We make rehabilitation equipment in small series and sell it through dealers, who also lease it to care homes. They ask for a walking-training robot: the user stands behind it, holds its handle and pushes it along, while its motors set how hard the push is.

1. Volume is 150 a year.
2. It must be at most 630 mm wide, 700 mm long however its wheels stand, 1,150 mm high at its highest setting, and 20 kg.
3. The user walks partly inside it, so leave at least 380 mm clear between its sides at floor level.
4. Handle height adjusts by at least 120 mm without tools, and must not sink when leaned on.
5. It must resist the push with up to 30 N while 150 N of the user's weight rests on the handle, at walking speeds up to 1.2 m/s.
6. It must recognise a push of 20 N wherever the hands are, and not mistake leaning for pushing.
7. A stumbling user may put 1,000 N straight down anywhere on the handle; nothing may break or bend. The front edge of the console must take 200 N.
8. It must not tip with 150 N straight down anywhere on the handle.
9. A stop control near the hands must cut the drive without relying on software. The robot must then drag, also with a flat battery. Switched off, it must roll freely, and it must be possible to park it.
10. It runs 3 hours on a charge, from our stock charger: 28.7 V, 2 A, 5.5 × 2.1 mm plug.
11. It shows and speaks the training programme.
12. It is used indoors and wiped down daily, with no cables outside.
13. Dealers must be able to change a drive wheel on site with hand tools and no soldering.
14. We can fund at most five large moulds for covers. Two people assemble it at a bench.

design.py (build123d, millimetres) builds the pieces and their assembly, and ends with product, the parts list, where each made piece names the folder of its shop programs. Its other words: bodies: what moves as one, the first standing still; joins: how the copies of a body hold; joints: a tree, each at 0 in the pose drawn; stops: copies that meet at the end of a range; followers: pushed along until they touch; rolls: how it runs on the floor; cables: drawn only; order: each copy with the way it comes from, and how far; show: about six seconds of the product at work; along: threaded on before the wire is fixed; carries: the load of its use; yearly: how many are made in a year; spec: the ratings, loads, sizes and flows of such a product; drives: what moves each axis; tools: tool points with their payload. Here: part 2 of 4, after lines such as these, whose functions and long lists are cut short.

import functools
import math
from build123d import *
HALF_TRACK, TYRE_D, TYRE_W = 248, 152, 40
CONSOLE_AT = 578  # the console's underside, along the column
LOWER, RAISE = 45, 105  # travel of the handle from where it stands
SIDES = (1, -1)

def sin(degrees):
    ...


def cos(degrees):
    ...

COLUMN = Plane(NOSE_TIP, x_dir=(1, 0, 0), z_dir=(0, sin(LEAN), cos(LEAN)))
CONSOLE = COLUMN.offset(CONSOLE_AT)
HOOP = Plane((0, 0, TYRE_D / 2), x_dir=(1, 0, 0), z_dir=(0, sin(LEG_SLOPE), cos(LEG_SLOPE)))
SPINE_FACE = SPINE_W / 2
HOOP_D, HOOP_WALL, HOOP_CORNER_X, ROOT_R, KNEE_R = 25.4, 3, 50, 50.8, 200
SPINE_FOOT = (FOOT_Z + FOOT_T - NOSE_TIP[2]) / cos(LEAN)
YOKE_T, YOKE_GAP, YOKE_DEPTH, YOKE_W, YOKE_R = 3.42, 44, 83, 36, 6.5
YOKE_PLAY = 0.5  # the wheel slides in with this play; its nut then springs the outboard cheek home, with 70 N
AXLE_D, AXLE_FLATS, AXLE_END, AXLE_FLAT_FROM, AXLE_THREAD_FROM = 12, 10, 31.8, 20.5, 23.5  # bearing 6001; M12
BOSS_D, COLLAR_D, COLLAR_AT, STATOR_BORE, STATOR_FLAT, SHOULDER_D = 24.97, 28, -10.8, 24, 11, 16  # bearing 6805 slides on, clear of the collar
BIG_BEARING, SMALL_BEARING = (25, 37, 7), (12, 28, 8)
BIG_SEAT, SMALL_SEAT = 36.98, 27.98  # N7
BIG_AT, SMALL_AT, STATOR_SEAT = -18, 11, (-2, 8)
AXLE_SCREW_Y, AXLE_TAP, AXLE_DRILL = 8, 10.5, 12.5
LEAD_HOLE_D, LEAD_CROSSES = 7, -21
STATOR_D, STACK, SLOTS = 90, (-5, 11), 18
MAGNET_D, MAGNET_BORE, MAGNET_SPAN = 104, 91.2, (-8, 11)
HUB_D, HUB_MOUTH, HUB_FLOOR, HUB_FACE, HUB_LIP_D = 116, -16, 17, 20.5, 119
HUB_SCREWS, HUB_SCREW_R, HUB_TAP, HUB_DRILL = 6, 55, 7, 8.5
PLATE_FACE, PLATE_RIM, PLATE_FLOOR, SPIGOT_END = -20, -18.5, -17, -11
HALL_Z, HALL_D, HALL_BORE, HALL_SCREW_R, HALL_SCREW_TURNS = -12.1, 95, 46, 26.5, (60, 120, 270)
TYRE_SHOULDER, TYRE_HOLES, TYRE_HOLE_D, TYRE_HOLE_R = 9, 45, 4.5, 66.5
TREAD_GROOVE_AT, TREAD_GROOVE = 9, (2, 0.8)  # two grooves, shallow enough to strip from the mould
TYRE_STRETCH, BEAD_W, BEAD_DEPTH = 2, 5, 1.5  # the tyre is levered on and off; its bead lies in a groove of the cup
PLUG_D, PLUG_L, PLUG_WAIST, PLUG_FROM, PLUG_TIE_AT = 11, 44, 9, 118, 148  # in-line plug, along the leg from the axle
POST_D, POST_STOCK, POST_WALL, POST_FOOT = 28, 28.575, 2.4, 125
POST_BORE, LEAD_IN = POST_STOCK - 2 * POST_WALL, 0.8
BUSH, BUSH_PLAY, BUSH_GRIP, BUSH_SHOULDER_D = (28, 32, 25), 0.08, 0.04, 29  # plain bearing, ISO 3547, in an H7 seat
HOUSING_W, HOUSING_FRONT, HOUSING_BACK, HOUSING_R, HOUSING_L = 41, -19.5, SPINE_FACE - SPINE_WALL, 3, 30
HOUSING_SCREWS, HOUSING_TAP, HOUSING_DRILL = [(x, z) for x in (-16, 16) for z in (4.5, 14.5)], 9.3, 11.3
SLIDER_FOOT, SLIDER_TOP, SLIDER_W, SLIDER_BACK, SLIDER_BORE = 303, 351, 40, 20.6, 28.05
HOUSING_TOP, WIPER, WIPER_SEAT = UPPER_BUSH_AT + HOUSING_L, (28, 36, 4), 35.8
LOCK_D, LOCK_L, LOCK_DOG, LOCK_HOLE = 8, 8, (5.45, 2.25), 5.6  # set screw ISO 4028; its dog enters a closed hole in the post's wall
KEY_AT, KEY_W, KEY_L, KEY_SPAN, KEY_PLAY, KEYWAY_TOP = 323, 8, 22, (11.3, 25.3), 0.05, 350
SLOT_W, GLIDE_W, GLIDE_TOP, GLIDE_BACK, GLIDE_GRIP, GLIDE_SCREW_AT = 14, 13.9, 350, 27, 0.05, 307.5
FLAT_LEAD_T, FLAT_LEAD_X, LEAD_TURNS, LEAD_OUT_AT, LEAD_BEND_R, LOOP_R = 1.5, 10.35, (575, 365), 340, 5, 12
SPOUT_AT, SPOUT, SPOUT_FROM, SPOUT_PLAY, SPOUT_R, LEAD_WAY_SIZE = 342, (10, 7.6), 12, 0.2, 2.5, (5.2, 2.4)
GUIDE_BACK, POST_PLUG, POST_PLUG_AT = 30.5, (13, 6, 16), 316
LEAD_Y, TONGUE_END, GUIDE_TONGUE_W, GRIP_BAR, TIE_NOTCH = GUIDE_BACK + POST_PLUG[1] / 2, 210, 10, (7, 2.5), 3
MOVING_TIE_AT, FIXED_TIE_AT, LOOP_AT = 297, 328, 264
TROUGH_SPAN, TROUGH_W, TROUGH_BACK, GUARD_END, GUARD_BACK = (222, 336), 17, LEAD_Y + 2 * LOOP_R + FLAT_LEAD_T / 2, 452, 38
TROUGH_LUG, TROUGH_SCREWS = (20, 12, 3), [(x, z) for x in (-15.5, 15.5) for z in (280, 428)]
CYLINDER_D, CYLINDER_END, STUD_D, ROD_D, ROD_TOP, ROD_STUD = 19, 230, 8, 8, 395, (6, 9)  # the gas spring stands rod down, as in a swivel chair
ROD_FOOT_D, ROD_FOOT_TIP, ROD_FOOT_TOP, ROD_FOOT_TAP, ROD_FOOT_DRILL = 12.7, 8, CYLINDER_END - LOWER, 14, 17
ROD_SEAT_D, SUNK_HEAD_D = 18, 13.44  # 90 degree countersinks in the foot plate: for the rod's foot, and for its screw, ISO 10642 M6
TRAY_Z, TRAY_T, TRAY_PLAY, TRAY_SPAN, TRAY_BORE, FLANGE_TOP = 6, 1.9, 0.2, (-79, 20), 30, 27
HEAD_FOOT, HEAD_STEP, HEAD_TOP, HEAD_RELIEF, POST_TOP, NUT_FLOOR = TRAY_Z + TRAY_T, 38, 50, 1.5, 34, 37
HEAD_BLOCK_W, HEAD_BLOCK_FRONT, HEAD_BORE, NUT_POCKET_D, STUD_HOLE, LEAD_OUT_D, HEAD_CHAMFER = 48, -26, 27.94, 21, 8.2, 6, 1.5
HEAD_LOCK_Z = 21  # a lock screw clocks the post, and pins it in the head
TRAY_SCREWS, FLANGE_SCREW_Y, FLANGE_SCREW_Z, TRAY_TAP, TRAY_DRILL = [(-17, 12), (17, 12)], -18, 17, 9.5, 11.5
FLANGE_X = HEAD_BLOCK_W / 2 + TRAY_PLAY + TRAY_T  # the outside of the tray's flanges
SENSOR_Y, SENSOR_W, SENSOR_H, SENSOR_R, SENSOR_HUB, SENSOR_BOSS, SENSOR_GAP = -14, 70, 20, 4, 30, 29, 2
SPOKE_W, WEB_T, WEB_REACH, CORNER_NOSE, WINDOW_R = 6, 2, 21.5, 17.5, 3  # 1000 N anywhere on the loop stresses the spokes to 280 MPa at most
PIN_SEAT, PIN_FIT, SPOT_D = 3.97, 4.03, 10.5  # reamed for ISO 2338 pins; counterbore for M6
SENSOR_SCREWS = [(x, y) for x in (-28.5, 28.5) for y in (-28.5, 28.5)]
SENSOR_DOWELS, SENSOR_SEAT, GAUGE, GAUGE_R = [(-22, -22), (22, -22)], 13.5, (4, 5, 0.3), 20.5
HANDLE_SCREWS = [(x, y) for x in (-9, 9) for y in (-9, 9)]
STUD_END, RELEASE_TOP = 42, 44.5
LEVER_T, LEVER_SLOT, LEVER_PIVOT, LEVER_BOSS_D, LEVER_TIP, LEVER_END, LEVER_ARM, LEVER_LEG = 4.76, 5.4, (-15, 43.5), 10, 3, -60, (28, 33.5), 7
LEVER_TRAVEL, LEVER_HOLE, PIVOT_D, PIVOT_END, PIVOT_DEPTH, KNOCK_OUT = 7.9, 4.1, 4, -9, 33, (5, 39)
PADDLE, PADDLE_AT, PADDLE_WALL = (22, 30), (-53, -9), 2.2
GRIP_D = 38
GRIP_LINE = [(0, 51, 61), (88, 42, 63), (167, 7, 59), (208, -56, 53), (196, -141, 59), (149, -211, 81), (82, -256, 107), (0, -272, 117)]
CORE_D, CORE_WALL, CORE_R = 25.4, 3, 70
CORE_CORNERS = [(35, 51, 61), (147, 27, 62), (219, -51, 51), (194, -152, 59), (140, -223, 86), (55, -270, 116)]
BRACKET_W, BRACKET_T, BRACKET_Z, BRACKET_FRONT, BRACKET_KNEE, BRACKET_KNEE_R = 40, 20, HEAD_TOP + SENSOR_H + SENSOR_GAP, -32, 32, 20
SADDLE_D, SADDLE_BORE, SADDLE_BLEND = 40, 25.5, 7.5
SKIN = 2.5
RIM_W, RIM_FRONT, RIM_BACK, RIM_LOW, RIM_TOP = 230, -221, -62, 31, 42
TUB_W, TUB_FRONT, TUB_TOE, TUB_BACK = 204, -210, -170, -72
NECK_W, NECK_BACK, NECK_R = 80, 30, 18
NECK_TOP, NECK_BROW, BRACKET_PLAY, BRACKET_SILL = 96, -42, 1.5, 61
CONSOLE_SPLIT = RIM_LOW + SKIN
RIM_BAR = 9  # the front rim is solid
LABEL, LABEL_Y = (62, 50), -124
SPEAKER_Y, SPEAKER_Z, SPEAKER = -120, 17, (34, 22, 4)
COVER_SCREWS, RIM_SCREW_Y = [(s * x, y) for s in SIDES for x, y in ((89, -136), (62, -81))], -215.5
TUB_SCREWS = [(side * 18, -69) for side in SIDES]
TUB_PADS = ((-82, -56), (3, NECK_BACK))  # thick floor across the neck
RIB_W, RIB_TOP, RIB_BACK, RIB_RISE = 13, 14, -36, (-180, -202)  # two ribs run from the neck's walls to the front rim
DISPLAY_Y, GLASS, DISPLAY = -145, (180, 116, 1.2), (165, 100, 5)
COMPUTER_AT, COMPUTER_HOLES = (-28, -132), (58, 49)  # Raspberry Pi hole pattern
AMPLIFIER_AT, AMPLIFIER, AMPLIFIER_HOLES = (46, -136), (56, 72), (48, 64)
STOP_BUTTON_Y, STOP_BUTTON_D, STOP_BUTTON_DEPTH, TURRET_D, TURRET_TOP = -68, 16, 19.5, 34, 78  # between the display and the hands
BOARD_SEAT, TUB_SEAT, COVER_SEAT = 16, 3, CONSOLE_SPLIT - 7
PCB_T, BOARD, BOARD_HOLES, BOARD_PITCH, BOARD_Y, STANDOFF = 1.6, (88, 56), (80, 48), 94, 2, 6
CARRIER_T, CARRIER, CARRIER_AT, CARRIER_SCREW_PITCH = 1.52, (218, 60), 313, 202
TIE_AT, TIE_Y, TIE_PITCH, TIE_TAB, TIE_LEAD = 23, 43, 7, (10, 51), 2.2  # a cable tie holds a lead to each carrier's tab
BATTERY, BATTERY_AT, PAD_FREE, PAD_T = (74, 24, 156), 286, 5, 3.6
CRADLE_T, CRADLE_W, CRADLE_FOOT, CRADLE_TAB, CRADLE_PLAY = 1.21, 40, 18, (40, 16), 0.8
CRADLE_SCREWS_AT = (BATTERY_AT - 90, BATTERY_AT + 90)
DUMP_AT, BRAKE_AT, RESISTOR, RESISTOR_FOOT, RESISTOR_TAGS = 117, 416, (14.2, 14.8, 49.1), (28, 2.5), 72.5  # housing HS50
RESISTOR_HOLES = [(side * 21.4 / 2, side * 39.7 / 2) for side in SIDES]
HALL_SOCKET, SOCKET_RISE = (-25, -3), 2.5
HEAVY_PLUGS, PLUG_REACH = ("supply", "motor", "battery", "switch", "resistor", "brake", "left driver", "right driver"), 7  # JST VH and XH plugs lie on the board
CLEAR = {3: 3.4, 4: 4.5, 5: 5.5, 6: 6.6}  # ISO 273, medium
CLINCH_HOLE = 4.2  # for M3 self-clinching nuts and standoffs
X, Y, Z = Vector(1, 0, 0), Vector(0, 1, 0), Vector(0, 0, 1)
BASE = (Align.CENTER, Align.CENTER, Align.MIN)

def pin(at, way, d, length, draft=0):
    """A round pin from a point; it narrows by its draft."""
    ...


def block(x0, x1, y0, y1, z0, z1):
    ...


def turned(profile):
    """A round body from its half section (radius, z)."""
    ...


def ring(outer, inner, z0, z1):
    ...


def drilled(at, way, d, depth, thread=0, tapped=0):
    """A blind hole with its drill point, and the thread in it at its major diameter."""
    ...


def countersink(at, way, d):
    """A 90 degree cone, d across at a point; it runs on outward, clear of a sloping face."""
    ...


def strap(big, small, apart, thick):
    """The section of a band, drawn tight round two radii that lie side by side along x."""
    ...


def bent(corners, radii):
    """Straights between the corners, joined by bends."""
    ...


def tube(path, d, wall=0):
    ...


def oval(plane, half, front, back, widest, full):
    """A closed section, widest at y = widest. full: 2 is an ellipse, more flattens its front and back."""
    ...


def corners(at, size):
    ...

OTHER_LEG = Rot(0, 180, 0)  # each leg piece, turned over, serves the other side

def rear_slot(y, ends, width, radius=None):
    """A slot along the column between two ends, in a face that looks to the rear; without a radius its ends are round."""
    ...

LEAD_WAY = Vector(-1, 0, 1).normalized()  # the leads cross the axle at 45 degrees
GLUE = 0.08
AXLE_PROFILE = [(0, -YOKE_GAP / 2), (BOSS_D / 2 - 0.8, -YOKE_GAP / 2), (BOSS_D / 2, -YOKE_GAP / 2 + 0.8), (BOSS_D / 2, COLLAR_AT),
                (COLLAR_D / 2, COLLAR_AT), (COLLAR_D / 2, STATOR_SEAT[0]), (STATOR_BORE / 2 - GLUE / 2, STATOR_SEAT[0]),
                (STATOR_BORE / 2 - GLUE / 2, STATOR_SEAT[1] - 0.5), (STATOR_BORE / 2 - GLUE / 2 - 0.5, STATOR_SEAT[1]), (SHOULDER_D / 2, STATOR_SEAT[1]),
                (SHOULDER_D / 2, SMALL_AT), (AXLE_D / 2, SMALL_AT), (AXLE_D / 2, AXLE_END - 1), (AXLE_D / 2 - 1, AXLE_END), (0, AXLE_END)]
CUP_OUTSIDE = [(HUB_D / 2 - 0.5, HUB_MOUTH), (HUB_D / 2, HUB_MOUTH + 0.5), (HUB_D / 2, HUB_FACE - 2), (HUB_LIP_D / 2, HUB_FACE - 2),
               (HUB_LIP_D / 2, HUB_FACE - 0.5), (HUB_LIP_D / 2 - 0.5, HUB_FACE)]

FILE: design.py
CUP_INSIDE = [(MAGNET_D / 2 + 0.5, HUB_MOUTH), (MAGNET_D / 2 + GLUE / 2, HUB_MOUTH + 0.8), (MAGNET_D / 2 + GLUE / 2, SMALL_AT), (SMALL_SEAT / 2 + 0.5, SMALL_AT),
              (SMALL_SEAT / 2, SMALL_AT + 0.5), (SMALL_SEAT / 2, SMALL_AT + SMALL_BEARING[2]), (12, SMALL_AT + SMALL_BEARING[2]), (12, HUB_FACE)]
SEAL_GROOVE = (MAGNET_D - 2.35, HUB_MOUTH + 1.2, 2)  # root diameter, start and width, for an O-ring 101 x 1.5
PLATE_OUTSIDE = [(17, PLATE_FACE), (49.5, PLATE_FACE), (51, PLATE_RIM), (HUB_D / 2 - 0.2, PLATE_RIM), (HUB_D / 2 - 0.2, HUB_MOUTH), (MAGNET_D / 2 - 0.01, HUB_MOUTH),
                 (MAGNET_D / 2 - 0.01, SPIGOT_END - 0.6), (MAGNET_D / 2 - 0.6, SPIGOT_END)]
PLATE_INSIDE = [(BIG_SEAT / 2 + 0.5, SPIGOT_END), (BIG_SEAT / 2, SPIGOT_END - 0.5), (BIG_SEAT / 2, BIG_AT), (17, BIG_AT)]
CUP_RECESS, PLATE_RECESS = (100, 36), (98, 44)
SPACER, SPACER_CHAMFER = (SHOULDER_D, 12.2, SMALL_AT + SMALL_BEARING[2], YOKE_GAP / 2 - YOKE_PLAY), 0.6


def hub_screws():
    return [(HUB_SCREW_R * cos(360 * k / HUB_SCREWS), HUB_SCREW_R * sin(360 * k / HUB_SCREWS)) for k in range(HUB_SCREWS)]


def hall_screws():
    return [(HALL_SCREW_R * cos(turn), HALL_SCREW_R * sin(turn)) for turn in HALL_SCREW_TURNS]


def make_axle():
    with BuildPart() as part:
        add(turned(AXLE_PROFILE))
        for side in SIDES:
            add(Pos(0, side * (AXLE_FLATS / 2 + 5), 0) * block(-10, 10, -5, 5, AXLE_FLAT_FROM, 40), mode=Mode.SUBTRACT)
            add(drilled((0, side * AXLE_SCREW_Y, -YOKE_GAP / 2), Z, 4.2, AXLE_DRILL, 5, AXLE_TAP), mode=Mode.SUBTRACT)
        add(block(STATOR_FLAT, 20, -10, 10, STATOR_SEAT[0], 20), mode=Mode.SUBTRACT)
        add(pin(Z * LEAD_CROSSES - LEAD_WAY * 10, LEAD_WAY, LEAD_HOLE_D, 45), mode=Mode.SUBTRACT)
    return part.part


def make_rotor_cup():
    with BuildPart() as part:
        add(turned(CUP_OUTSIDE + CUP_INSIDE[::-1]))
        add(ring(*CUP_RECESS, SMALL_AT, HUB_FLOOR), mode=Mode.SUBTRACT)
        add(ring(HUB_LIP_D, HUB_D - 2 * BEAD_DEPTH, -BEAD_W / 2, BEAD_W / 2), mode=Mode.SUBTRACT)
        for x, y in hub_screws():
            add(drilled((x, y, HUB_MOUTH), Z, 2.5, HUB_DRILL, 3, HUB_TAP), mode=Mode.SUBTRACT)
    return part.part


def make_end_plate():
    root, start, width = SEAL_GROOVE
    with BuildPart() as part:
        add(turned(PLATE_OUTSIDE + PLATE_INSIDE))
        add(ring(HUB_D, root, start, start + width), mode=Mode.SUBTRACT)
        add(ring(*PLATE_RECESS, PLATE_FLOOR, SPIGOT_END), mode=Mode.SUBTRACT)
        for x, y in hub_screws():
            add(pin((x, y, PLATE_FACE), Z, CLEAR[3], 6), mode=Mode.SUBTRACT)
    return part.part


def make_axle_spacer():
    with BuildPart() as part:
        add(ring(*SPACER))
        chamfer(part.edges().group_by(Axis.Z)[-1].sort_by(SortBy.RADIUS)[-1], SPACER_CHAMFER)
    return part.part


def make_tyre():
    bore, rim, half = (HUB_D - TYRE_STRETCH) / 2, TYRE_D / 2, TYRE_W / 2
    with BuildPart() as part:
        with BuildSketch(Plane.XZ) as section:
            Polygon((bore, -half), (rim, -half), (rim, half), (HUB_LIP_D / 2 + 0.2, half), (HUB_LIP_D / 2 + 0.2, HUB_FACE - 2), (bore, HUB_FACE - 2), align=None)
            fillet(section.vertices().group_by(Axis.X)[-1], TYRE_SHOULDER)
            with Locations((bore, 0)):
                Rectangle(2 * BEAD_DEPTH, BEAD_W - 0.2)
            width, depth = TREAD_GROOVE
            with Locations(*((rim + width / 2 - depth, side * TREAD_GROOVE_AT) for side in SIDES)):
                Circle(width / 2, mode=Mode.SUBTRACT)
        revolve(axis=Axis.Z)
        for side in SIDES:
            with BuildSketch(Plane.XY.offset(side * 3)):  # cushioning holes, and sipes that part the tread into blocks beside a smooth middle rib
                with PolarLocations(TYRE_HOLE_R, TYRE_HOLES):
                    Circle(TYRE_HOLE_D / 2)
                with PolarLocations(rim, TYRE_HOLES, 180 / TYRE_HOLES):
                    Rectangle(4, 2)
            extrude(amount=side * half, mode=Mode.SUBTRACT)
    return part.part


PLUG_OFF = (HOOP_D + PLUG_D) / 2  # from the leg's tube, inboard


def make_wheel_plug():
    """Plug and socket, mated, with a waist for the tie."""
    r, waist = PLUG_D / 2, PLUG_TIE_AT - PLUG_FROM
    return turned([(0, 0), (r - 1.5, 0), (r, 6), (r, waist - 2), (PLUG_WAIST / 2, waist - 2), (PLUG_WAIST / 2, waist + 2), (r, waist + 2), (r, PLUG_L - 6), (r - 1.5, PLUG_L), (0, PLUG_L)])


def make_plug_tie():
    with BuildPart() as part:
        extrude(strap(HOOP_D / 2, PLUG_WAIST / 2, PLUG_OFF, 1), amount=1.25, both=True)
        add(block(-HOOP_D / 2 - 4, -HOOP_D / 2 - 0.3, -2, 2, -2.2, 2.2))
    return part.part


def make_stator():
    with BuildPart() as part:
        with BuildSketch(Plane.XY.offset(STACK[0])):
            Circle(STATOR_D / 2)
            Circle(29.5, mode=Mode.SUBTRACT)
            with PolarLocations(STATOR_D / 2, SLOTS, 180 / SLOTS):
                Rectangle(20, 2.5, mode=Mode.SUBTRACT)
        extrude(amount=STACK[1] - STACK[0])
        with BuildSketch(Plane.XY.offset(STACK[0] - 3.5)):  # coils
            with PolarLocations(38, SLOTS):
                Rectangle(9, 9)
        extrude(amount=STACK[1] - STACK[0] + 7)
        with BuildSketch(Plane.XY.offset(STATOR_SEAT[0])):
            Circle(30)
            Circle(STATOR_BORE / 2, mode=Mode.SUBTRACT)
            with Locations((STATOR_FLAT + 0.03, 0)):
                Rectangle(4, 12, align=(Align.MIN, Align.CENTER))
        extrude(amount=STATOR_SEAT[1] - STATOR_SEAT[0])
        for x, y in hall_screws():
            add(pin((x, y, HALL_Z + PCB_T), Z, 5.5, 10))
            add(pin((x, y, HALL_Z + PCB_T), Z, 2.5, 7), mode=Mode.SUBTRACT)
    return part.part


def make_hall_board():
    with BuildPart() as part:
        with BuildSketch():
            Circle(HALL_D / 2)
            Circle(HALL_BORE / 2, mode=Mode.SUBTRACT)
            with Locations(*hall_screws()):
                Circle(2.7 / 2, mode=Mode.SUBTRACT)
        extrude(amount=PCB_T)
    return part.part


# ================================================================ height slide
POST_OUTSIDE = [(POST_D / 2 - 0.25, POST_FOOT), (POST_D / 2, POST_FOOT + 0.8), (POST_D / 2, CONSOLE_AT + POST_TOP - 0.8), (POST_D / 2 - 0.25, CONSOLE_AT + POST_TOP)]
KEY_ENDS, SPOUT_ENDS = (KEY_AT - KEY_L / 2, KEY_AT + KEY_L / 2), (SPOUT_AT - SPOUT[0] / 2, SPOUT_AT + SPOUT[0] / 2)
LOCKS = [(Z * KEY_AT, -Y), (Z * (CONSOLE_AT + HEAD_LOCK_Z), Y)]  # the slider's and the head's: a point on the post's axis, and the side


def keyway():
    """Through the post's wall: for the key, and above it for the lead guide's spout."""
    return rear_slot(0, (KEY_ENDS[0], KEYWAY_TOP), KEY_W)


def square(width, radius, z, y=0):
    with BuildSketch(Plane((0, y, z))) as outline:
        RectangleRounded(width, width, radius)
    return outline.sketch


def make_post():
    with BuildPart() as part:
        add(turned([(POST_BORE / 2, POST_FOOT), *POST_OUTSIDE, (POST_BORE / 2, CONSOLE_AT + POST_TOP)]))
        extrude(keyway(), amount=POST_D, dir=Y, mode=Mode.SUBTRACT)
        for at, side in LOCKS:
            add(pin(at, side, LOCK_HOLE, POST_D), mode=Mode.SUBTRACT)
    return part.part


def slide_outline(width, back, z=0):
    """The outline of a housing or of the slider."""
    with BuildSketch(Plane((0, (HOUSING_FRONT + back) / 2, z))) as outline:
        RectangleRounded(width, back - HOUSING_FRONT, HOUSING_R)
    return outline.sketch


def make_bush_housing():
    """The bush is pressed in against a shoulder; beyond that lies the wiper's seat."""
    (_, seat_d, length), wiper = BUSH, HOUSING_L - WIPER[2]
    with BuildPart() as part:
        extrude(slide_outline(HOUSING_W, HOUSING_BACK), amount=HOUSING_L, dir=Z)
        chamfer(part.edges().group_by(Axis.Z)[0], LEAD_IN)
        add(turned([(0, 0), (seat_d / 2 + LEAD_IN, 0), (seat_d / 2, LEAD_IN), (seat_d / 2, length), (BUSH_SHOULDER_D / 2, length), (BUSH_SHOULDER_D / 2, wiper),
                    (WIPER_SEAT / 2, wiper), (WIPER_SEAT / 2, HOUSING_L), (0, HOUSING_L)]), mode=Mode.SUBTRACT)
        for x, z in HOUSING_SCREWS:
            add(drilled((x, HOUSING_BACK, z), -Y, 4.2, HOUSING_DRILL, 5, HOUSING_TAP), mode=Mode.SUBTRACT)
    return part.part


def make_bush():
    bore, outside, length, edge = (BUSH[0] + BUSH_PLAY) / 2, (BUSH[1] + BUSH_GRIP) / 2, BUSH[2], 0.6
    return turned([(bore + edge, 0), (outside, 0), (outside, length - edge), (outside - edge, length), (bore, length), (bore, edge)])


def make_slider():
    """A collar on the post, clear of the spine. It carries the key and the glide, and ends the rise."""
    bore = SLIDER_BORE / 2
    with BuildPart() as part:
        extrude(slide_outline(SLIDER_W, SLIDER_BACK, SLIDER_FOOT), amount=SLIDER_TOP - SLIDER_FOOT, dir=Z)
        chamfer(part.edges().group_by(Axis.Z)[0], LEAD_IN)
        add(turned([(0, SLIDER_FOOT), (bore, SLIDER_FOOT), (bore, SLIDER_TOP - LEAD_IN), (bore + LEAD_IN, SLIDER_TOP), (0, SLIDER_TOP)]), mode=Mode.SUBTRACT)
        extrude(slider_keyway(), amount=SLIDER_W, dir=Y, mode=Mode.SUBTRACT)
        add(pin(*LOCKS[0], LOCK_D, SLIDER_W), mode=Mode.SUBTRACT)
        add(pin(Z * GLIDE_SCREW_AT, Y, 4, SLIDER_W), mode=Mode.SUBTRACT)
    return part.part


def slider_keyway():
    return rear_slot(0, (KEY_ENDS[0], SPOUT_ENDS[1] + SPOUT_PLAY), KEY_W, SPOUT_R)


def key_outline(less=0):
    return rear_slot(KEY_SPAN[0], (KEY_ENDS[0] + KEY_PLAY + less / 2, KEY_ENDS[1] - KEY_PLAY - less / 2), KEY_W - KEY_PLAY - less)


def make_post_key():
    """It is pressed into the glide, and put through the spine's slot into slider and post."""
    with BuildPart() as part:
        extrude(key_outline(), amount=KEY_SPAN[1] - KEY_SPAN[0], dir=Y)
    return part.part


def glide_outline():
    return rear_slot(SLIDER_BACK, (SLIDER_FOOT, GLIDE_TOP), GLIDE_W)


def spout_window():
    return rear_slot(0, (SPOUT_ENDS[0] - SPOUT_PLAY, SPOUT_ENDS[1] + SPOUT_PLAY), SPOUT[1] + 2 * SPOUT_PLAY, SPOUT_R)


def make_glide():
    """An acetal shoe over the key; it runs in the spine's slot."""
    with BuildPart() as part:
        extrude(glide_outline(), amount=GLIDE_BACK - SLIDER_BACK, dir=Y)
        extrude(key_outline(GLIDE_GRIP), amount=KEY_SPAN[1] - KEY_SPAN[0], dir=Y, mode=Mode.SUBTRACT)
        extrude(spout_window(), amount=GLIDE_BACK, dir=Y, mode=Mode.SUBTRACT)
        add(pin(Z * GLIDE_SCREW_AT, Y, CLEAR[4], GLIDE_BACK), mode=Mode.SUBTRACT)
    return part.part


def make_lead_guide():
    """A plate on the glide. Its spout lines the lead's way out of the post; its tongue carries the moving leg of the loop."""
    (wide, high), (bar, thick), face = LEAD_WAY_SIZE, GRIP_BAR, LEAD_Y - FLAT_LEAD_T / 2
    roof, floor = LEAD_OUT_AT + high / 2, LEAD_OUT_AT - high / 2
    with BuildPart() as part:
        extrude(rear_slot(GLIDE_BACK, (SLIDER_FOOT - 2, GLIDE_TOP), GLIDE_W, 3), amount=GUIDE_BACK - GLIDE_BACK, dir=Y)
        extrude(rear_slot(SPOUT_FROM, SPOUT_ENDS, SPOUT[1], SPOUT_R), amount=GLIDE_BACK - SPOUT_FROM, dir=Y)
        with BuildSketch(Plane.YZ):  # the tongue, thickest at its root
            Polygon((face - thick, TONGUE_END), (face, TONGUE_END), (face, SLIDER_FOOT), (GLIDE_BACK, SLIDER_FOOT), (GLIDE_BACK, SLIDER_FOOT - 2), (face - thick, SLIDER_FOOT - 4), align=None)
        extrude(amount=GUIDE_TONGUE_W / 2, both=True)
        with BuildSketch(Plane.YZ) as way:  # it flares where the lead bends
            inner, outer = FLAT_LEAD_X + LEAD_BEND_R, LEAD_Y - LEAD_BEND_R
            Polygon((SPOUT_FROM, floor), (outer + 1, floor), (GUIDE_BACK, floor - 1), (GUIDE_BACK, roof), (inner - 1, roof), (SPOUT_FROM, roof + 2.2), align=None)
            fillet(way.vertices().filter_by_position(Axis.X, inner - 1.1, outer + 1.1), 3)
        extrude(amount=wide / 2, both=True, mode=Mode.SUBTRACT)
        for side in SIDES:  # notches for the tie
            add(Pos(side * bar, 0, MOVING_TIE_AT) * block(-bar / 2, bar / 2, 0, face, -TIE_NOTCH / 2, TIE_NOTCH / 2), mode=Mode.SUBTRACT)
        add(pin(Z * GLIDE_SCREW_AT, Y, CLEAR[4], GUIDE_BACK), mode=Mode.SUBTRACT)
    return part.part


def make_lead_trough():
    """A channel over the spine's slot. The loop rolls on its back; above that it runs on as a low guard, so that all other leads stay clear of the guide."""
    (bar, wall), (reach, length, thick), half = GRIP_BAR, TROUGH_LUG, TROUGH_W / 2
    with BuildPart() as part:
        for (foot, top), back in ((TROUGH_SPAN, TROUGH_BACK), ((TROUGH_SPAN[1], GUARD_END), GUARD_BACK)):
            with BuildSketch(Plane((0, back, foot))):
                with Locations((0, wall)):
                    RectangleRounded(TROUGH_W + 2 * wall, back, 1 + wall, align=(Align.CENTER, Align.MAX))
                RectangleRounded(TROUGH_W, 2 * back, 1, align=(Align.CENTER, Align.MAX), mode=Mode.SUBTRACT)
            extrude(amount=top - foot)
        split(bisect_by=Plane((0, SPINE_FACE, 0), z_dir=Y))
        for x, z in TROUGH_SCREWS:
            side = math.copysign(1, x)
            add(Pos(side * (half + reach) / 2, SPINE_FACE + thick / 2, z) * Box(reach - half, thick, length, mode=Mode.PRIVATE))
            add(pin((x, SPINE_FACE, z), Y, CLEAR[3], thick), mode=Mode.SUBTRACT)
            add(Pos(side * (bar / 2 + 1), TROUGH_BACK + wall / 2, FIXED_TIE_AT) * Box(2, wall, TIE_NOTCH, mode=Mode.PRIVATE), mode=Mode.SUBTRACT)
    return part.part


def make_lead_tie():
    """Round a bar and the flat lead that lies on it; y = 0 is the face between them."""
    bar, thick = GRIP_BAR
    with BuildPart() as part:
        with BuildSketch():
            for grown, mode in ((1, Mode.ADD), (0, Mode.SUBTRACT)):
                with Locations((0, -thick - grown)):
                    Rectangle(bar + 2 * grown, thick + FLAT_LEAD_T + 2 * grown, align=(Align.CENTER, Align.MIN), mode=mode)
        extrude(amount=1.25, both=True)
        add(block(-2, 2, -thick - 3.5, -thick, -2.2, 2.2))
    return part.part


def make_post_plug():
    """Plug and socket, mated."""
    wide, thick, length = POST_PLUG
    with BuildPart() as part:
        with BuildSketch():
            RectangleRounded(wide, thick, 0.5)
        extrude(amount=length)
    return part.part


def make_lock_screw():
    """ISO 4028; its origin is on the shoulder over the dog."""
    (dog, length), r = LOCK_DOG, LOCK_D / 2
    top = LOCK_L - length
    with BuildPart() as part:
        add(turned([(0, -length), (dog / 2, -length), (dog / 2, 0), (r - 0.6, 0), (r, 0.6), (r, top - 0.6), (r - 0.6, top), (0, top)]))
        with BuildSketch(Plane.XY.offset(top)):
            RegularPolygon(2, 6, major_radius=False)
        extrude(amount=-3, mode=Mode.SUBTRACT)
    return part.part


ROD_FOOT_END = SPINE_FOOT - (ROD_SEAT_D - ROD_FOOT_TIP) / 2
ROD_FOOT_CONE = [(ROD_FOOT_TIP / 2, ROD_FOOT_END), (ROD_FOOT_D / 2, ROD_FOOT_END + (ROD_FOOT_D - ROD_FOOT_TIP) / 2)]


def make_rod_foot():
    """It is screwed to the gas spring's rod, and its cone finds the seat in the foot plate as the post is lowered. The cylinder lands on it."""
    with BuildPart() as part:
        add(turned([(0, ROD_FOOT_END), *ROD_FOOT_CONE, (ROD_FOOT_D / 2, ROD_FOOT_TOP), (0, ROD_FOOT_TOP)]))
        for z, way in ((ROD_FOOT_END, Z), (ROD_FOOT_TOP, -Z)):
            add(drilled(Z * z, way, 5, ROD_FOOT_DRILL, 6, ROD_FOOT_TAP), mode=Mode.SUBTRACT)
    return part.part


def make_spring_cylinder():
    r, bore, shoulder, end = CYLINDER_D / 2, ROD_D / 2 + 0.03, CONSOLE_AT + POST_TOP, CONSOLE_AT + STUD_END
    return turned([(0, ROD_TOP + LOWER + 10), (bore, ROD_TOP + LOWER + 10), (bore, CYLINDER_END), (r - 1, CYLINDER_END), (r, CYLINDER_END + 1), (r, shoulder - 1),
                   (r - 1, shoulder), (STUD_D / 2, shoulder), (STUD_D / 2, end), (1.53, end), (1.53, end - 14), (0, end - 14)])


def make_spring_rod():
    (d, length), shoulder = ROD_STUD, ROD_FOOT_TOP
    return turned([(0, shoulder - length), (d / 2, shoulder - length), (d / 2, shoulder), (ROD_D / 2, shoulder), (ROD_D / 2, ROD_TOP), (0, ROD_TOP)])


def make_release_pin():
    return turned([(0, STUD_END - 10), (1.5, STUD_END - 10), (1.5, RELEASE_TOP - 0.5), (1, RELEASE_TOP), (0, RELEASE_TOP)])


# ================================================================ post head, sensor and handle
HEAD_BACK, HEAD_FRONT = SENSOR_Y + SENSOR_W / 2, SENSOR_Y - SENSOR_W / 2
SENSOR = CONSOLE.location * Pos(0, SENSOR_Y, HEAD_TOP)


def head_block():
    with BuildSketch(Plane((0, (HEAD_BLOCK_FRONT + HEAD_BACK) / 2, HEAD_FOOT))) as outline:
        RectangleRounded(HEAD_BLOCK_W, HEAD_BACK - HEAD_BLOCK_FRONT, SENSOR_R)
    return outline.sketch


def head_relief():
    """It leaves four pads under the sensor's corners, and hub, spokes and webs free to give."""
    web, out = SENSOR_W / 2 - WEB_T, SENSOR_W / 2 + 15
    flare = WEB_REACH + (WEB_REACH - CORNER_NOSE) * (out - web) / (web - CORNER_NOSE)
    quarter = [(out, flare), (CORNER_NOSE, CORNER_NOSE), (flare, out)]
    with BuildSketch(Plane((0, SENSOR_Y, HEAD_TOP))) as outline:
        Polygon(*(Vector(p).rotate(Axis.Z, 90 * k) for k in range(4) for p in quarter), align=None)
        fillet(outline.vertices().sort_by_distance((0, 0, 0))[:4], SENSOR_R)
    return outline.sketch


def lever_slot():
    """For the lever on the right, and for the post lead on the left."""
    with BuildSketch(Plane.XY.offset(NUT_FLOOR)) as outline:
        SlotCenterToCenter(SENSOR_W + LEVER_SLOT, LEVER_SLOT)
    return outline.sketch


def make_post_head():
    bore = HEAD_BORE / 2
    with BuildPart() as part:
        extrude(square(SENSOR_W, SENSOR_R, HEAD_STEP, SENSOR_Y), amount=HEAD_TOP - HEAD_STEP, dir=Z)
        extrude(head_block(), amount=HEAD_STEP - HEAD_FOOT, dir=Z)
        chamfer(part.edges().group_by(Axis.Z)[0], HEAD_CHAMFER)
        extrude(head_relief(), amount=HEAD_RELIEF, dir=-Z, mode=Mode.SUBTRACT)
        extrude(lever_slot(), amount=HEAD_TOP, dir=Z, mode=Mode.SUBTRACT)
        add(turned([(0, HEAD_FOOT), (bore + LEAD_IN, HEAD_FOOT), (bore, HEAD_FOOT + LEAD_IN), (bore, POST_TOP), (0, POST_TOP)]), mode=Mode.SUBTRACT)
        for at, d in ((Z * NUT_FLOOR, NUT_POCKET_D), (Z * POST_TOP, STUD_HOLE), ((FLAT_LEAD_X, 0, POST_TOP), LEAD_OUT_D)):
            add(pin(at, Z, d, 20), mode=Mode.SUBTRACT)
        add(pin(Z * HEAD_LOCK_Z, Y, LOCK_D, HEAD_BACK), mode=Mode.SUBTRACT)
        add(drilled((LEVER_PIVOT[0], HEAD_BACK, LEVER_PIVOT[1]), -Y, PIN_SEAT, PIVOT_DEPTH), mode=Mode.SUBTRACT)
        add(pin((LEVER_PIVOT[0], HEAD_FRONT, LEVER_PIVOT[1]), Y, *KNOCK_OUT), mode=Mode.SUBTRACT)  # to drive the lever's pin out
        for x, y in TRAY_SCREWS:
            add(drilled((x, y, HEAD_FOOT), Z, 3.3, TRAY_DRILL, 4, TRAY_TAP), mode=Mode.SUBTRACT)
        for side in SIDES:
            add(drilled((side * HEAD_BLOCK_W / 2, FLANGE_SCREW_Y, FLANGE_SCREW_Z), X * -side, 4.2, TRAY_DRILL, 5, TRAY_TAP), mode=Mode.SUBTRACT)
        for holes, d in ((SENSOR_SCREWS, 6), (SENSOR_DOWELS, PIN_SEAT)):
            for x, y in holes:
                add(pin((x, y + SENSOR_Y, HEAD_STEP), Z, d, 20), mode=Mode.SUBTRACT)
    return part.part


def sensor_window():
    """One of the four windows that leave the hub hanging on its spokes, and the spokes on their webs."""
    spoke, hub, web = SPOKE_W / 2, SENSOR_HUB / 2, SENSOR_W / 2 - WEB_T
    with BuildSketch() as window:
        Polygon((spoke, hub), (hub, hub), (hub, spoke), (web, spoke), (web, WEB_REACH), (CORNER_NOSE, CORNER_NOSE), (WEB_REACH, web), (spoke, web), align=None)
        noses = [v for v in window.vertices() if abs(v.X - v.Y) < 0.01]
        fillet([v for v in window.vertices() if v not in noses], WINDOW_R)
        fillet([v for v in window.vertices() if abs(v.X - v.Y) < 0.01], SENSOR_R)
    return window.sketch


def make_sensor_body():
    with BuildPart() as part:
        extrude(square(SENSOR_W, SENSOR_R, 0), amount=SENSOR_H, dir=Z)
        extrude(square(SENSOR_BOSS, SENSOR_R, SENSOR_H), amount=SENSOR_GAP, dir=Z)  # only this meets the handle's bracket
        with BuildSketch():
            with PolarLocations(0, 4):
                add(sensor_window())
            for holes, d in ((HANDLE_SCREWS, 6), (SENSOR_SCREWS, CLEAR[6]), (SENSOR_DOWELS, PIN_FIT)):
                with Locations(*holes):
                    Circle(d / 2)
        extrude(amount=SENSOR_H + SENSOR_GAP, mode=Mode.SUBTRACT)
        for x, y in SENSOR_SCREWS:
            add(pin((x, y, SENSOR_SEAT), Z, SPOT_D, 10), mode=Mode.SUBTRACT)
    return part.part


def make_gauge():
    with BuildPart() as part:
        Box(*GAUGE, align=BASE)
    return part.part


def lever_outline():
    """Its tip lies on the release pin; its leg rests against the head's side."""
    (x, z), r, (low, high), rest = LEVER_PIVOT, LEVER_BOSS_D / 2, LEVER_ARM, -HEAD_BLOCK_W / 2
    with BuildSketch() as outline:
        Polygon((LEVER_END, low), (rest, low), (rest, z - r), (x + r - 1, z - r), (x + r + 1, RELEASE_TOP), (LEVER_TIP, RELEASE_TOP), (LEVER_TIP, z + r - 1), (x, z + r),
                (rest, z + r - 1), (rest - LEVER_LEG, z), (rest - LEVER_LEG, high), (LEVER_END, high), align=None)
        fillet([v for v in outline.vertices() if LEVER_END < v.X < 0 and low < v.Y < z + r - 2], 1)
    return outline.sketch


def make_release_lever():
    with BuildPart() as part:
        extrude(lever_outline(), amount=LEVER_T, dir=Z)
        add(pin((*LEVER_PIVOT, 0), Z, LEVER_HOLE, LEVER_T), mode=Mode.SUBTRACT)
    return part.part


def make_paddle():
    low, high = LEVER_ARM
    with BuildPart() as part:
        with BuildSketch(Plane((*PADDLE_AT, low - PADDLE_WALL))):
            RectangleRounded(*PADDLE, 6)
        extrude(amount=high - low + 2 * PADDLE_WALL)
        fillet(part.edges().filter_by(Plane.XY), 2)
        add(block(LEVER_END, 0, -LEVER_T / 2 - 0.1, LEVER_T / 2 + 0.1, low - 0.1, high + 0.1), mode=Mode.SUBTRACT)
    return part.part


def bracket_section(bore=SADDLE_BORE):
    """A tongue that sits on the sensor, and a saddle round half of the core."""
    _, y, z = CORE_CORNERS[0]
    with BuildSketch(Plane.YZ) as outline:
        with Locations((y, z)):
            Circle(SADDLE_D / 2)
            Rectangle(SADDLE_D, 2 * SADDLE_D, align=(Align.MIN, Align.CENTER), mode=Mode.SUBTRACT)
        top = BRACKET_Z + BRACKET_T
        Polygon((BRACKET_FRONT, BRACKET_Z), (y, BRACKET_Z), (y, z + SADDLE_D / 2 + 1), (BRACKET_KNEE, top), (BRACKET_FRONT, top), align=None)
        for height, radius in ((BRACKET_Z, SADDLE_BLEND), (top, BRACKET_KNEE_R)):
            fillet([v for v in outline.vertices() if 0 < v.X < y - 5 and abs(v.Y - height) < 0.01], radius)
        if bore:
            with Locations((y, z)):
                Circle(bore / 2, mode=Mode.SUBTRACT)
    return outline.sketch


def make_handle_bracket():
    with BuildPart() as part:
        extrude(bracket_section(), amount=BRACKET_W / 2, both=True)
        for x, y in HANDLE_SCREWS:
            at = Vector(x, y + SENSOR_Y, BRACKET_Z + BRACKET_T)
            add(pin(at, -Z, CLEAR[6], BRACKET_T) + countersink(at, -Z, SUNK_HEAD_D), mode=Mode.SUBTRACT)
    return part.part


def core_line(gap=0.5):
    """The core's corners; its ends meet, and are welded, at the front."""
    half = [*CORE_CORNERS, (gap, *CORE_CORNERS[-1][1:])]
    return [*half[::-1], *((-x, y, z) for x, y, z in half)], [CORE_R] * 2 * len(CORE_CORNERS)


def make_handle_core():
    return tube(bent(*core_line()), CORE_D, CORE_WALL)

@functools.cache
def grip_stations(count=33):
    """Planes across the left half of the loop, their x axes level."""
    line = Edge.make_spline([Vector(p) for p in GRIP_LINE], [X, -X], scale=False)
    return [Plane(line @ t, x_dir=Z.cross(line % t), z_dir=line % t) for t in (k / (count - 1) for k in range(count))]


@functools.cache
def grip_insert():
    """The welded core, as the foam meets it."""
    bracket = Solid.extrude(Pos(-BRACKET_W / 2, 0, 0) * bracket_section(0).face(), X * BRACKET_W)
    half = tube(bent([(0, *CORE_CORNERS[0][1:]), *CORE_CORNERS, (0, *CORE_CORNERS[-1][1:])], [CORE_R] * len(CORE_CORNERS)), CORE_D)
    return half.fuse(half.mirror(Plane.YZ), bracket)


def grip_body():
    half = Solid.make_loft([oval(plane, GRIP_D / 2, -GRIP_D / 2, GRIP_D / 2, 0, 2) for plane in grip_stations()])
    return half.fuse(half.mirror(Plane.YZ))


def make_grip():
    with BuildPart() as part:
        add(grip_body())
        add(grip_insert(), mode=Mode.SUBTRACT)
    return part.part


# ================================================================ console
COMPUTER_SCREWS, AMPLIFIER_SCREWS = corners(COMPUTER_AT, COMPUTER_HOLES), corners(AMPLIFIER_AT, AMPLIFIER_HOLES)


def console_body(wall):
    with BuildPart() as rim:
        with BuildSketch(Plane((0, (RIM_FRONT + RIM_BACK) / 2, RIM_LOW + wall))):
            RectangleRounded(RIM_W - 2 * wall, RIM_BACK - RIM_FRONT - 2 * wall, 8 - wall)
        extrude(amount=RIM_TOP - RIM_LOW - 2 * wall)
        if not wall:
            fillet(rim.edges().group_by(Axis.Z)[-1], 2.5)
            chamfer(rim.edges().group_by(Axis.Z)[0], 1)
    with BuildPart() as tub:
        with BuildSketch(Plane.YZ) as side:
            Polygon((TUB_FRONT - 2 + wall, RIM_LOW + 4), (TUB_FRONT + 8 + wall, wall), (TUB_BACK - wall, wall), (TUB_BACK - wall, RIM_LOW + 4), align=None)
            fillet(side.vertices().sort_by(Axis.X)[1], TUB_TOE - TUB_FRONT - 8 - wall)
            fillet(side.vertices().group_by(Axis.X)[-1].sort_by(Axis.Y)[0], 7 - wall)
        extrude(amount=TUB_W / 2 - wall, both=True)
        fillet([e for e in tub.edges() if abs(e.center().X) > 50 and e.center().Z < RIM_LOW], 6 - wall)
    with BuildPart() as neck:
        with BuildSketch(Plane.YZ):
            Polygon((TUB_BACK - 16, wall), (NECK_BACK - wall, wall), (NECK_BACK - wall, NECK_TOP - wall), (NECK_BROW + wall * 0.6, NECK_TOP - wall),
                    (RIM_BACK - 8 + wall, RIM_TOP - 4 - wall * 0.6), (TUB_BACK - 16, RIM_TOP - 4 - wall * 0.6), align=None)
        extrude(amount=NECK_W / 2 - wall, both=True)
        fillet(neck.edges().filter_by(Axis.Z).group_by(Axis.Y)[-1], NECK_R - wall)
        fillet(neck.edges().filter_by(Axis.X).group_by(Axis.Z)[-1].sort_by(Axis.Y)[0], 12 - wall)
        outer = [e for e in neck.edges() if e.center().Y > TUB_BACK + 5 and (abs(e.center().X) > 10 or e.center().Y > 20) and abs((e % 0.5).Z) < 0.95]
        fillet(outer, 4 - wall)
    with BuildPart() as turret:  # carries the stop button
        add(pin((0, STOP_BUTTON_Y, CONSOLE_SPLIT + 2), Z, TURRET_D - 2 * wall, TURRET_TOP - wall - CONSOLE_SPLIT - 2))
        if not wall:
            fillet(turret.edges().group_by(Axis.Z)[-1], SKIN)
    return rim.part + tub.part + neck.part + turret.part


def console_ribs():
    """They pass under the boards, and carry a hand that leans on the console's front."""
    with BuildPart() as part:
        with BuildSketch(*(Plane.YZ.offset(side * (NECK_W - RIB_W) / 2) for side in SIDES)):
            Polygon((RIM_FRONT, 0), (RIB_BACK + RIB_TOP, 0), (RIB_BACK, RIB_TOP), (RIB_RISE[0], RIB_TOP), (RIB_RISE[1], RIM_TOP), (RIM_FRONT, RIM_TOP), align=None)
        extrude(amount=RIB_W / 2, both=True)
    return part.part


@functools.cache
def console_case():
    """Tub and cover as one, before they are parted."""
    room = console_body(SKIN) - console_ribs()
    for x, y in COVER_SCREWS:
        room -= pin((x, y, 0), Z, 10, CONSOLE_SPLIT - 4) + pin((x, y, 0), Z, 7, RIM_TOP)
    for holes, boss, pilot in ((COMPUTER_SCREWS, 5.6, 1.75), (AMPLIFIER_SCREWS, 7, 2.3)):
        for x, y in holes:
            room -= pin((x, y, 0), Z, boss, BOARD_SEAT) - pin((x, y, BOARD_SEAT), -Z, pilot, 9.5)
    for front, back in TUB_PADS:
        room -= block(-NECK_W / 2, NECK_W / 2, front, back, 0, TRAY_Z)
    room -= block(-RIM_W / 2, RIM_W / 2, RIM_FRONT, RIM_FRONT + RIM_BAR, RIM_LOW, RIM_TOP)
    room -= block(-LABEL[0] / 2 - 2, LABEL[0] / 2 + 2, LABEL_Y - LABEL[1] / 2 - 2, LABEL_Y + LABEL[1] / 2 + 2, 0, SKIN + 0.8)
    with BuildPart() as part:
        add(console_body(0))
        add(room, mode=Mode.SUBTRACT)
        add(block(-BRACKET_W / 2 - BRACKET_PLAY, BRACKET_W / 2 + BRACKET_PLAY, 20, 40, BRACKET_SILL, BRACKET_Z + BRACKET_T + BRACKET_PLAY), mode=Mode.SUBTRACT)
        add(block(-NECK_W, -30, -3.2, 3.2, LEVER_ARM[0] - 1, LEVER_ARM[1] + 4.5), mode=Mode.SUBTRACT)  # for the release lever
    return part.part


def console_lower():
    """The tub's share: all below the rim's joint, and a tongue under the handle's bracket."""
    return block(-200, 200, -300, 100, -10, CONSOLE_SPLIT) + block(-BRACKET_W / 2 - BRACKET_PLAY, BRACKET_W / 2 + BRACKET_PLAY, 20, 40, 0, BRACKET_Z)


def make_console_tub():
    with BuildPart() as part:
        add(console_case())
        add(console_lower(), mode=Mode.INTERSECT)
        add(pin((0, 0, 0), Z, POST_D + 1, TRAY_Z), mode=Mode.SUBTRACT)
        with BuildSketch(Plane((0, LABEL_Y, 0))):  # recess for the rating plate
            RectangleRounded(*LABEL, 3)
        extrude(amount=0.8, mode=Mode.SUBTRACT)
        for x, y in COVER_SCREWS:
            add(pin((x, y, COVER_SEAT), -Z, 6.2, RIM_TOP) + pin((x, y, 0), Z, 3.2, RIM_TOP), mode=Mode.SUBTRACT)
        for holes, d in ((TUB_SCREWS, 3), (TRAY_SCREWS, 4)):
            for x, y in holes:
                add(pin((x, y, TUB_SEAT), -Z, 2 * d + 0.4, TRAY_Z) + pin((x, y, 0), Z, CLEAR[d], TRAY_Z), mode=Mode.SUBTRACT)
        add(pin((0, RIM_SCREW_Y, RIM_LOW), Z, 2.5, 5), mode=Mode.SUBTRACT)
        for side in SIDES:
            with BuildSketch(Plane((side * TUB_W / 2, SPEAKER_Y, SPEAKER_Z), x_dir=Y, z_dir=X * side)):
                with GridLocations(10.5, 6.5, 3, 3):
                    SlotOverall(7, 4)
            extrude(amount=-SKIN - 0.1, mode=Mode.SUBTRACT)
    return part.part


def make_console_cover():
    with BuildPart() as part:
        add(console_case())
        add(console_lower(), mode=Mode.SUBTRACT)
        with BuildSketch(Plane((0, DISPLAY_Y, RIM_TOP))):
            RectangleRounded(GLASS[0] + 0.6, GLASS[1] + 0.6, 4.3)
        extrude(amount=-GLASS[2], mode=Mode.SUBTRACT)
        with BuildSketch(Plane((0, DISPLAY_Y, RIM_TOP))):
            Rectangle(DISPLAY[0] + 1, DISPLAY[1] + 1)
        extrude(amount=-2 * SKIN, mode=Mode.SUBTRACT)
        for x, y in COVER_SCREWS:
            add(pin((x, y, CONSOLE_SPLIT), Z, 2.3, 6.6), mode=Mode.SUBTRACT)
        add(pin((0, RIM_SCREW_Y, CONSOLE_SPLIT), Z, 1.75, 7.5), mode=Mode.SUBTRACT)
        add(pin((0, STOP_BUTTON_Y, TURRET_TOP), -Z, STOP_BUTTON_D + 0.3, SKIN), mode=Mode.SUBTRACT)
    return part.part


def tray_holes():
    """Place and diameter of the screws' holes in the web."""
    return [*(((x, y, 0), CLEAR[4]) for x, y in TRAY_SCREWS), *(((x, y, 0), CLINCH_HOLE) for x, y in TUB_SCREWS)]


def make_console_tray():
    """A channel, screwed to the head's sides; the tub hangs from it."""
    (front, back), t = TRAY_SPAN, TRAY_T
    with BuildPart() as part:
        with BuildSketch(Plane.XZ.offset(-back)):
            RectangleRounded(2 * FLANGE_X, 60, 2 * t, align=(Align.CENTER, Align.MIN))
            with Locations((0, t)):
                RectangleRounded(2 * (FLANGE_X - t), 70, t, align=(Align.CENTER, Align.MIN), mode=Mode.SUBTRACT)
            Rectangle(70, FLANGE_TOP - TRAY_Z, align=(Align.CENTER, Align.MIN), mode=Mode.INTERSECT)
        extrude(amount=back - front)
        for at, d in [((0, 0, 0), TRAY_BORE), *tray_holes()]:
            add(pin(at, Z, d, t), mode=Mode.SUBTRACT)
        add(pin((-FLANGE_X, FLANGE_SCREW_Y, FLANGE_SCREW_Z - TRAY_Z), X, CLEAR[5], 2 * FLANGE_X), mode=Mode.SUBTRACT)
    return part.part


def make_display():
    with BuildPart() as part:
        with BuildSketch():
            RectangleRounded(*GLASS[:2], 4)
        extrude(amount=GLASS[2])
        with BuildSketch():
            Rectangle(*DISPLAY[:2])
        extrude(amount=-DISPLAY[2])
    return part.part


def make_computer():
    with BuildPart() as part:
        with BuildSketch():
            with Locations((10, 0)):
                RectangleRounded(85, 56, 3)
            with Locations(*corners((0, 0), COMPUTER_HOLES)):
                Circle(2.75 / 2, mode=Mode.SUBTRACT)
        extrude(amount=PCB_T)
        for x0, x1, y0, y1, high in ((34, 52, -26, -13, 15), (34, 52, -8, 5, 15), (32, 52, 10, 26, 14), (-25, 25, 22, 27, 10), (-10, 5, -4, 11, 6)):
            add(block(x0, x1, y0, y1, 0, high))
    return part.part


def make_speaker():
    with BuildPart() as part:
        with BuildSketch():
            RectangleRounded(*SPEAKER[:2], 3)
        extrude(amount=SPEAKER[2])
        with BuildSketch():
            RectangleRounded(SPEAKER[0] - 4, SPEAKER[1] - 3, 2)
        extrude(amount=0.8, mode=Mode.SUBTRACT)
    return part.part


# ================================================================ boards and battery
def bare_board(size, holes):
    with BuildPart() as part:
        with BuildSketch():
            RectangleRounded(*size, 2)
            with Locations(*corners((0, 0), holes)):
                Circle(3.2 / 2, mode=Mode.SUBTRACT)
        extrude(amount=PCB_T)
    return part.part


def make_driver_board():
    return bare_board(BOARD, BOARD_HOLES)


def make_power_board():
    return bare_board(BOARD, BOARD_HOLES)


def make_controller_board():
    return bare_board(BOARD, BOARD_HOLES)


def make_amplifier_board():
    return bare_board(AMPLIFIER, AMPLIFIER_HOLES)


def carrier_place(side):
    """In the column: on the spine's side, y to the rear."""
    return Plane((side * SPINE_FACE, 0, CARRIER_AT), x_dir=Z * -side, z_dir=X * side).location


def board_place(side, storey):
    return carrier_place(side) * Pos(-side * storey * BOARD_PITCH / 2, BOARD_Y, STANDOFF)


def carrier_screws():
    return [(side * CARRIER_SCREW_PITCH / 2, 0) for side in SIDES]


def carrier_standoffs():
    return [p for side in SIDES for p in corners((side * BOARD_PITCH / 2, BOARD_Y), BOARD_HOLES)]


def carrier_outline():
    with BuildSketch() as outline:
        with Locations((0, BOARD_Y)):
            RectangleRounded(*CARRIER, 5)
        with Locations((TIE_AT, 0)):
            RectangleRounded(*TIE_TAB, 3, align=(Align.CENTER, Align.MIN))
        for holes, d in ((carrier_standoffs(), CLINCH_HOLE), (carrier_screws(), CLEAR[3]), ([(TIE_AT, TIE_Y + side * TIE_PITCH / 2) for side in SIDES], 3)):
            with Locations(*holes):
                Circle(d / 2, mode=Mode.SUBTRACT)
    return outline.sketch


def make_board_carrier():
    with BuildPart() as part:
        extrude(carrier_outline(), amount=CARRIER_T, dir=Z)
    return part.part


def make_cable_tie():
    with BuildPart() as part:
        with BuildSketch(Plane.YZ) as loop:
            for grown, mode in ((1, Mode.ADD), (0, Mode.SUBTRACT)):
                with Locations((0, CARRIER_T + grown)):
                    Rectangle(TIE_PITCH - 1 + 2 * grown, CARRIER_T + 2 * (TIE_LEAD + grown), align=(Align.CENTER, Align.MAX), mode=mode)
            fillet(loop.vertices().filter_by_position(Axis.Y, -10, 0), 2)
        extrude(amount=1.25, both=True)
        add(block(-2.2, 2.2, -2, 2, CARRIER_T, CARRIER_T + 3.5))
    return part.part


BATTERY_PLACE = Plane((0, -SPINE_FACE, BATTERY_AT), x_dir=Z, z_dir=-Y).location  # x up the column, z away from the spine
CRADLE_INSIDE = (BATTERY[2] + 2 * CRADLE_PLAY, BATTERY[0] + 2 * CRADLE_PLAY, BATTERY[1] + PAD_T)


def make_battery():
    with BuildPart() as part:
        with BuildSketch(Plane.YZ):
            with Locations((0, PAD_T + BATTERY[1] / 2)):
                RectangleRounded(*BATTERY[:2], 6)
        extrude(amount=BATTERY[2] / 2, both=True)
    return part.part


def pad_outline():
    with BuildSketch() as outline:
        RectangleRounded(BATTERY[2] - 16, 40, 3)
    return outline.sketch


def make_battery_pad():
    with BuildPart() as part:
        extrude(pad_outline(), amount=PAD_FREE, dir=Z)
    return part.part


def make_battery_cradle():
    (length, width, height), t = CRADLE_INSIDE, CRADLE_T
    with BuildPart() as part:
        with BuildSketch(Plane.XZ) as hat:
            half = [(length / 2 + CRADLE_FOOT, 0), (length / 2 + CRADLE_FOOT, t), (length / 2 + t, t), (length / 2 + t, height + t)]
            Polygon((length / 2, height), (length / 2, 0), *half, *((-x, z) for x, z in half[::-1]), (-length / 2, 0), (-length / 2, height), align=None)
            for x, z, radius in ((0, 0, 2 * t), (t, t, t), (0, height, t), (t, height + t, 2 * t)):
                fillet([v for v in hat.vertices() if abs(abs(v.X) - length / 2 - x) + abs(v.Y - z) < 0.01], radius)
        extrude(amount=CRADLE_W / 2, both=True)
        with BuildSketch(Plane.YZ):  # tabs that keep the pack in the middle
            with Locations((0, height + t)):
                RectangleRounded(width + 2 * t, 60, 2 * t, align=(Align.CENTER, Align.MAX))
            with Locations((0, height)):
                RectangleRounded(width, 70, t, align=(Align.CENTER, Align.MAX), mode=Mode.SUBTRACT)
            with Locations((0, height - CRADLE_TAB[1])):
                Rectangle(100, 70, align=(Align.CENTER, Align.MAX), mode=Mode.SUBTRACT)
        extrude(amount=CRADLE_TAB[0] / 2, both=True)
        for s in CRADLE_SCREWS_AT:
            add(pin((s - BATTERY_AT, 0, 0), Z, CLEAR[3], 5), mode=Mode.SUBTRACT)
    return part.part


def make_resistor():
    """On the spine's front face, which is its heat sink."""
    (wide, high, length), (across, foot) = RESISTOR, RESISTOR_FOOT
    with BuildPart() as part:
        add(block(-wide / 2, wide / 2, -high, 0, -length / 2, length / 2))
        add(pin((0, -high / 2, -RESISTOR_TAGS / 2), Z, 2.5, RESISTOR_TAGS))
        for x, s in RESISTOR_HOLES:
            add(Pos(math.copysign(across / 4, x), -foot / 2, s) * Box(across / 2, foot, 9.4, mode=Mode.PRIVATE))
            add(pin((x, 0, s), -Y, 3.2, foot), mode=Mode.SUBTRACT)
    return part.part


# ================================================================ standard parts
def screw(d, length, head, key):
    tip = min(0.12 * d, 0.6)
    with BuildPart() as part:
        add(turned([(0, -length), (d / 2 - tip, -length), (d / 2, tip - length), (d / 2, 0), *head, (0, head[-1][1])]))
        with BuildSketch(Plane.XY.offset(head[-1][1])):
            RegularPolygon(key / 2, 6, major_radius=False)
        extrude(amount=-0.55 * head[-1][1], mode=Mode.SUBTRACT)
    return part.part


@functools.cache
def cap_screw(d, length):
    """ISO 4762"""
    across, key = {4: (7, 3), 5: (8.5, 4), 6: (10, 5)}[d]
    return screw(d, length, [(across / 2, 0), (across / 2, 0.9 * d), (across / 2 - 0.1 * d, d)], key)


@functools.cache
def button_screw(d, length):
    """ISO 7380"""
    r, high, key = 0.95 * d, 0.55 * d, {2.5: 1.5, 3: 2, 4: 2.5, 5: 3}[d]
    return screw(d, length, [(r, 0), (r, 0.15 * high), (0.9 * r, 0.4 * high), (0.42 * r, high)], key)


def sunk_screw(d, length, across, key):
    """ISO 10642"""
    with BuildPart() as part:
        add(turned([(0, -length), (0.4 * d, -length), (d / 2, 0.1 * d - length), (d / 2, (d - across) / 2), (across / 2, 0), (0, 0)]))
        with BuildSketch():
            RegularPolygon(key / 2, 6, major_radius=False)
        extrude(amount=-0.42 * d, mode=Mode.SUBTRACT)
    return part.part


@functools.cache
def tapping_screw(d, length):
    r, high = 0.95 * d, 0.83 * d
    with BuildPart() as part:
        add(turned([(0, -length), (0.1 * d, -length), (d / 2, 0.8 * d - length), (d / 2, 0), (r, 0), (r, 0.58 * high), (0.65 * r, high), (0, high)]))
        with BuildSketch(Plane.XY.offset(high)):
            Rectangle(r, 0.2 * d)
            Rectangle(0.2 * d, r)
        extrude(amount=-0.5 * high, mode=Mode.SUBTRACT)
    return part.part


@functools.cache
def nut(d, flats, high):
    with BuildPart() as part:
        with BuildSketch():
            RegularPolygon(flats / 2, 6, major_radius=False)
        extrude(amount=high)
        Hole(d / 2)
    return part.part


def dowel(d, length):
    return turned([(0, 0), (0.4 * d, 0), (d / 2, 0.1 * d), (d / 2, length - 0.1 * d), (0.4 * d, length), (0, length)])


def bearing_rings(bore, outside, width):
    between = bore + 0.32 * (outside - bore)
    return ring(between, bore, 0, width), ring(outside, between + 0.1, 0, width)


def make_main_switch():
    with BuildPart() as part:
        Box(21, 15, 2, align=BASE)
        with BuildSketch(Plane.XZ):  # the body, with the barbs that catch behind the panel
            half = [(9.5, 0), (9.5, -2.1), (10.1, -2.1), (9.5, -7), (9.5, -11), (3.9, -11), (3.9, -17)]
            Polygon(*half, *((-x, z) for x, z in half[::-1]), align=None)
        extrude(amount=6.35, both=True)
        with BuildSketch(Plane.XZ):
            Polygon((-8, 2), (8, 2), (8, 5), (0, 3), (-8, 2.5), align=None)
        extrude(amount=5, both=True)
    return part.part


def make_charging_socket():
    return turned([(0, -13), (3.25, -13), (3.25, -8), (4, -8), (4, 0), (5, 0), (5, 2), (2.8, 2), (2.8, -7), (0, -7)])


def make_stop_button():
    r = STOP_BUTTON_D / 2
    with BuildPart() as part:
        with BuildSketch(Plane.XZ) as section:
            Polygon((0, -STOP_BUTTON_DEPTH), (5, -STOP_BUTTON_DEPTH), (5, -13), (7.3, -13), (7.3, -9), (r, -9), (r, 0), (10, 0), (10, 6), (8.5, 6), (8.5, 11),
                    (14.5, 11), (14.5, 19), (0, 21), align=None)
            fillet(section.vertices().group_by(Axis.X)[-1].sort_by(Axis.Y)[-1], 4)
        revolve(axis=Axis.Z)
    return part.part


def make_oring():
    return Torus(51.25, 0.75)


# ================================================================ places
IN_COLUMN, IN_CONSOLE = COLUMN.location, CONSOLE.location
LEGS = [HOOP.location, HOOP.location * OTHER_LEG]
UP, REAR = COLUMN.z_dir, COLUMN.y_dir
CARRIERS = [IN_COLUMN * carrier_place(side) for side in SIDES]
DRIVERS = [board_place(side, -1) for side in SIDES]
CONTROLLER, POWER = (board_place(side, 1) for side in SIDES)
AMPLIFIER_PLACE, COMPUTER_PLACE = Pos(*AMPLIFIER_AT, BOARD_SEAT), Pos(*COMPUTER_AT, BOARD_SEAT) * Rot(0, 0, 180)
# On each spoke, the gauges on top and underside make one full bridge, and those on its two sides another.
GAUGE_FACES = [Pos(0, 0, SENSOR_H), Rot(0, 180, 0), *(Pos(side * SPOKE_W / 2, 0, SENSOR_H / 2) * Rot(0, side * 90, 0) for side in SIDES)]
GAUGES = [Rot(0, 0, turn) * Pos(0, -GAUGE_R, 0) * face for face in GAUGE_FACES for turn in (0, 90, 180, 270)]
PLUGS = [place * Plane((HALF_TRACK, 0, 0), x_dir=-X, z_dir=-Y).location for place in LEGS]  # on a leg's tube: x inboard, z up the leg
SPEAKER_X = TUB_W / 2 - SKIN


def spot(frame, at):
    return (frame * Pos(at)).position


def listed(vector):
    return [round(v, 4) for v in vector]


# ================================================================ leads
def socket(place, at):
    return spot(place, (*at, PCB_T + SOCKET_RISE))


def plugs(place, sockets):
    """Where the leads end on a board that carries the motors' current."""
    return {name: socket(place, (x, y - math.copysign(PLUG_REACH, y) * (name in HEAVY_PLUGS))) for name, (x, y) in sockets.items()}


def pair(d, colours=("red", "black")):
    """Cores side by side: diameter, colour, and place across the bundle."""
    return [(d, colour, side * 0.51 * d, 0) for side, colour in zip(SIDES, colours)]
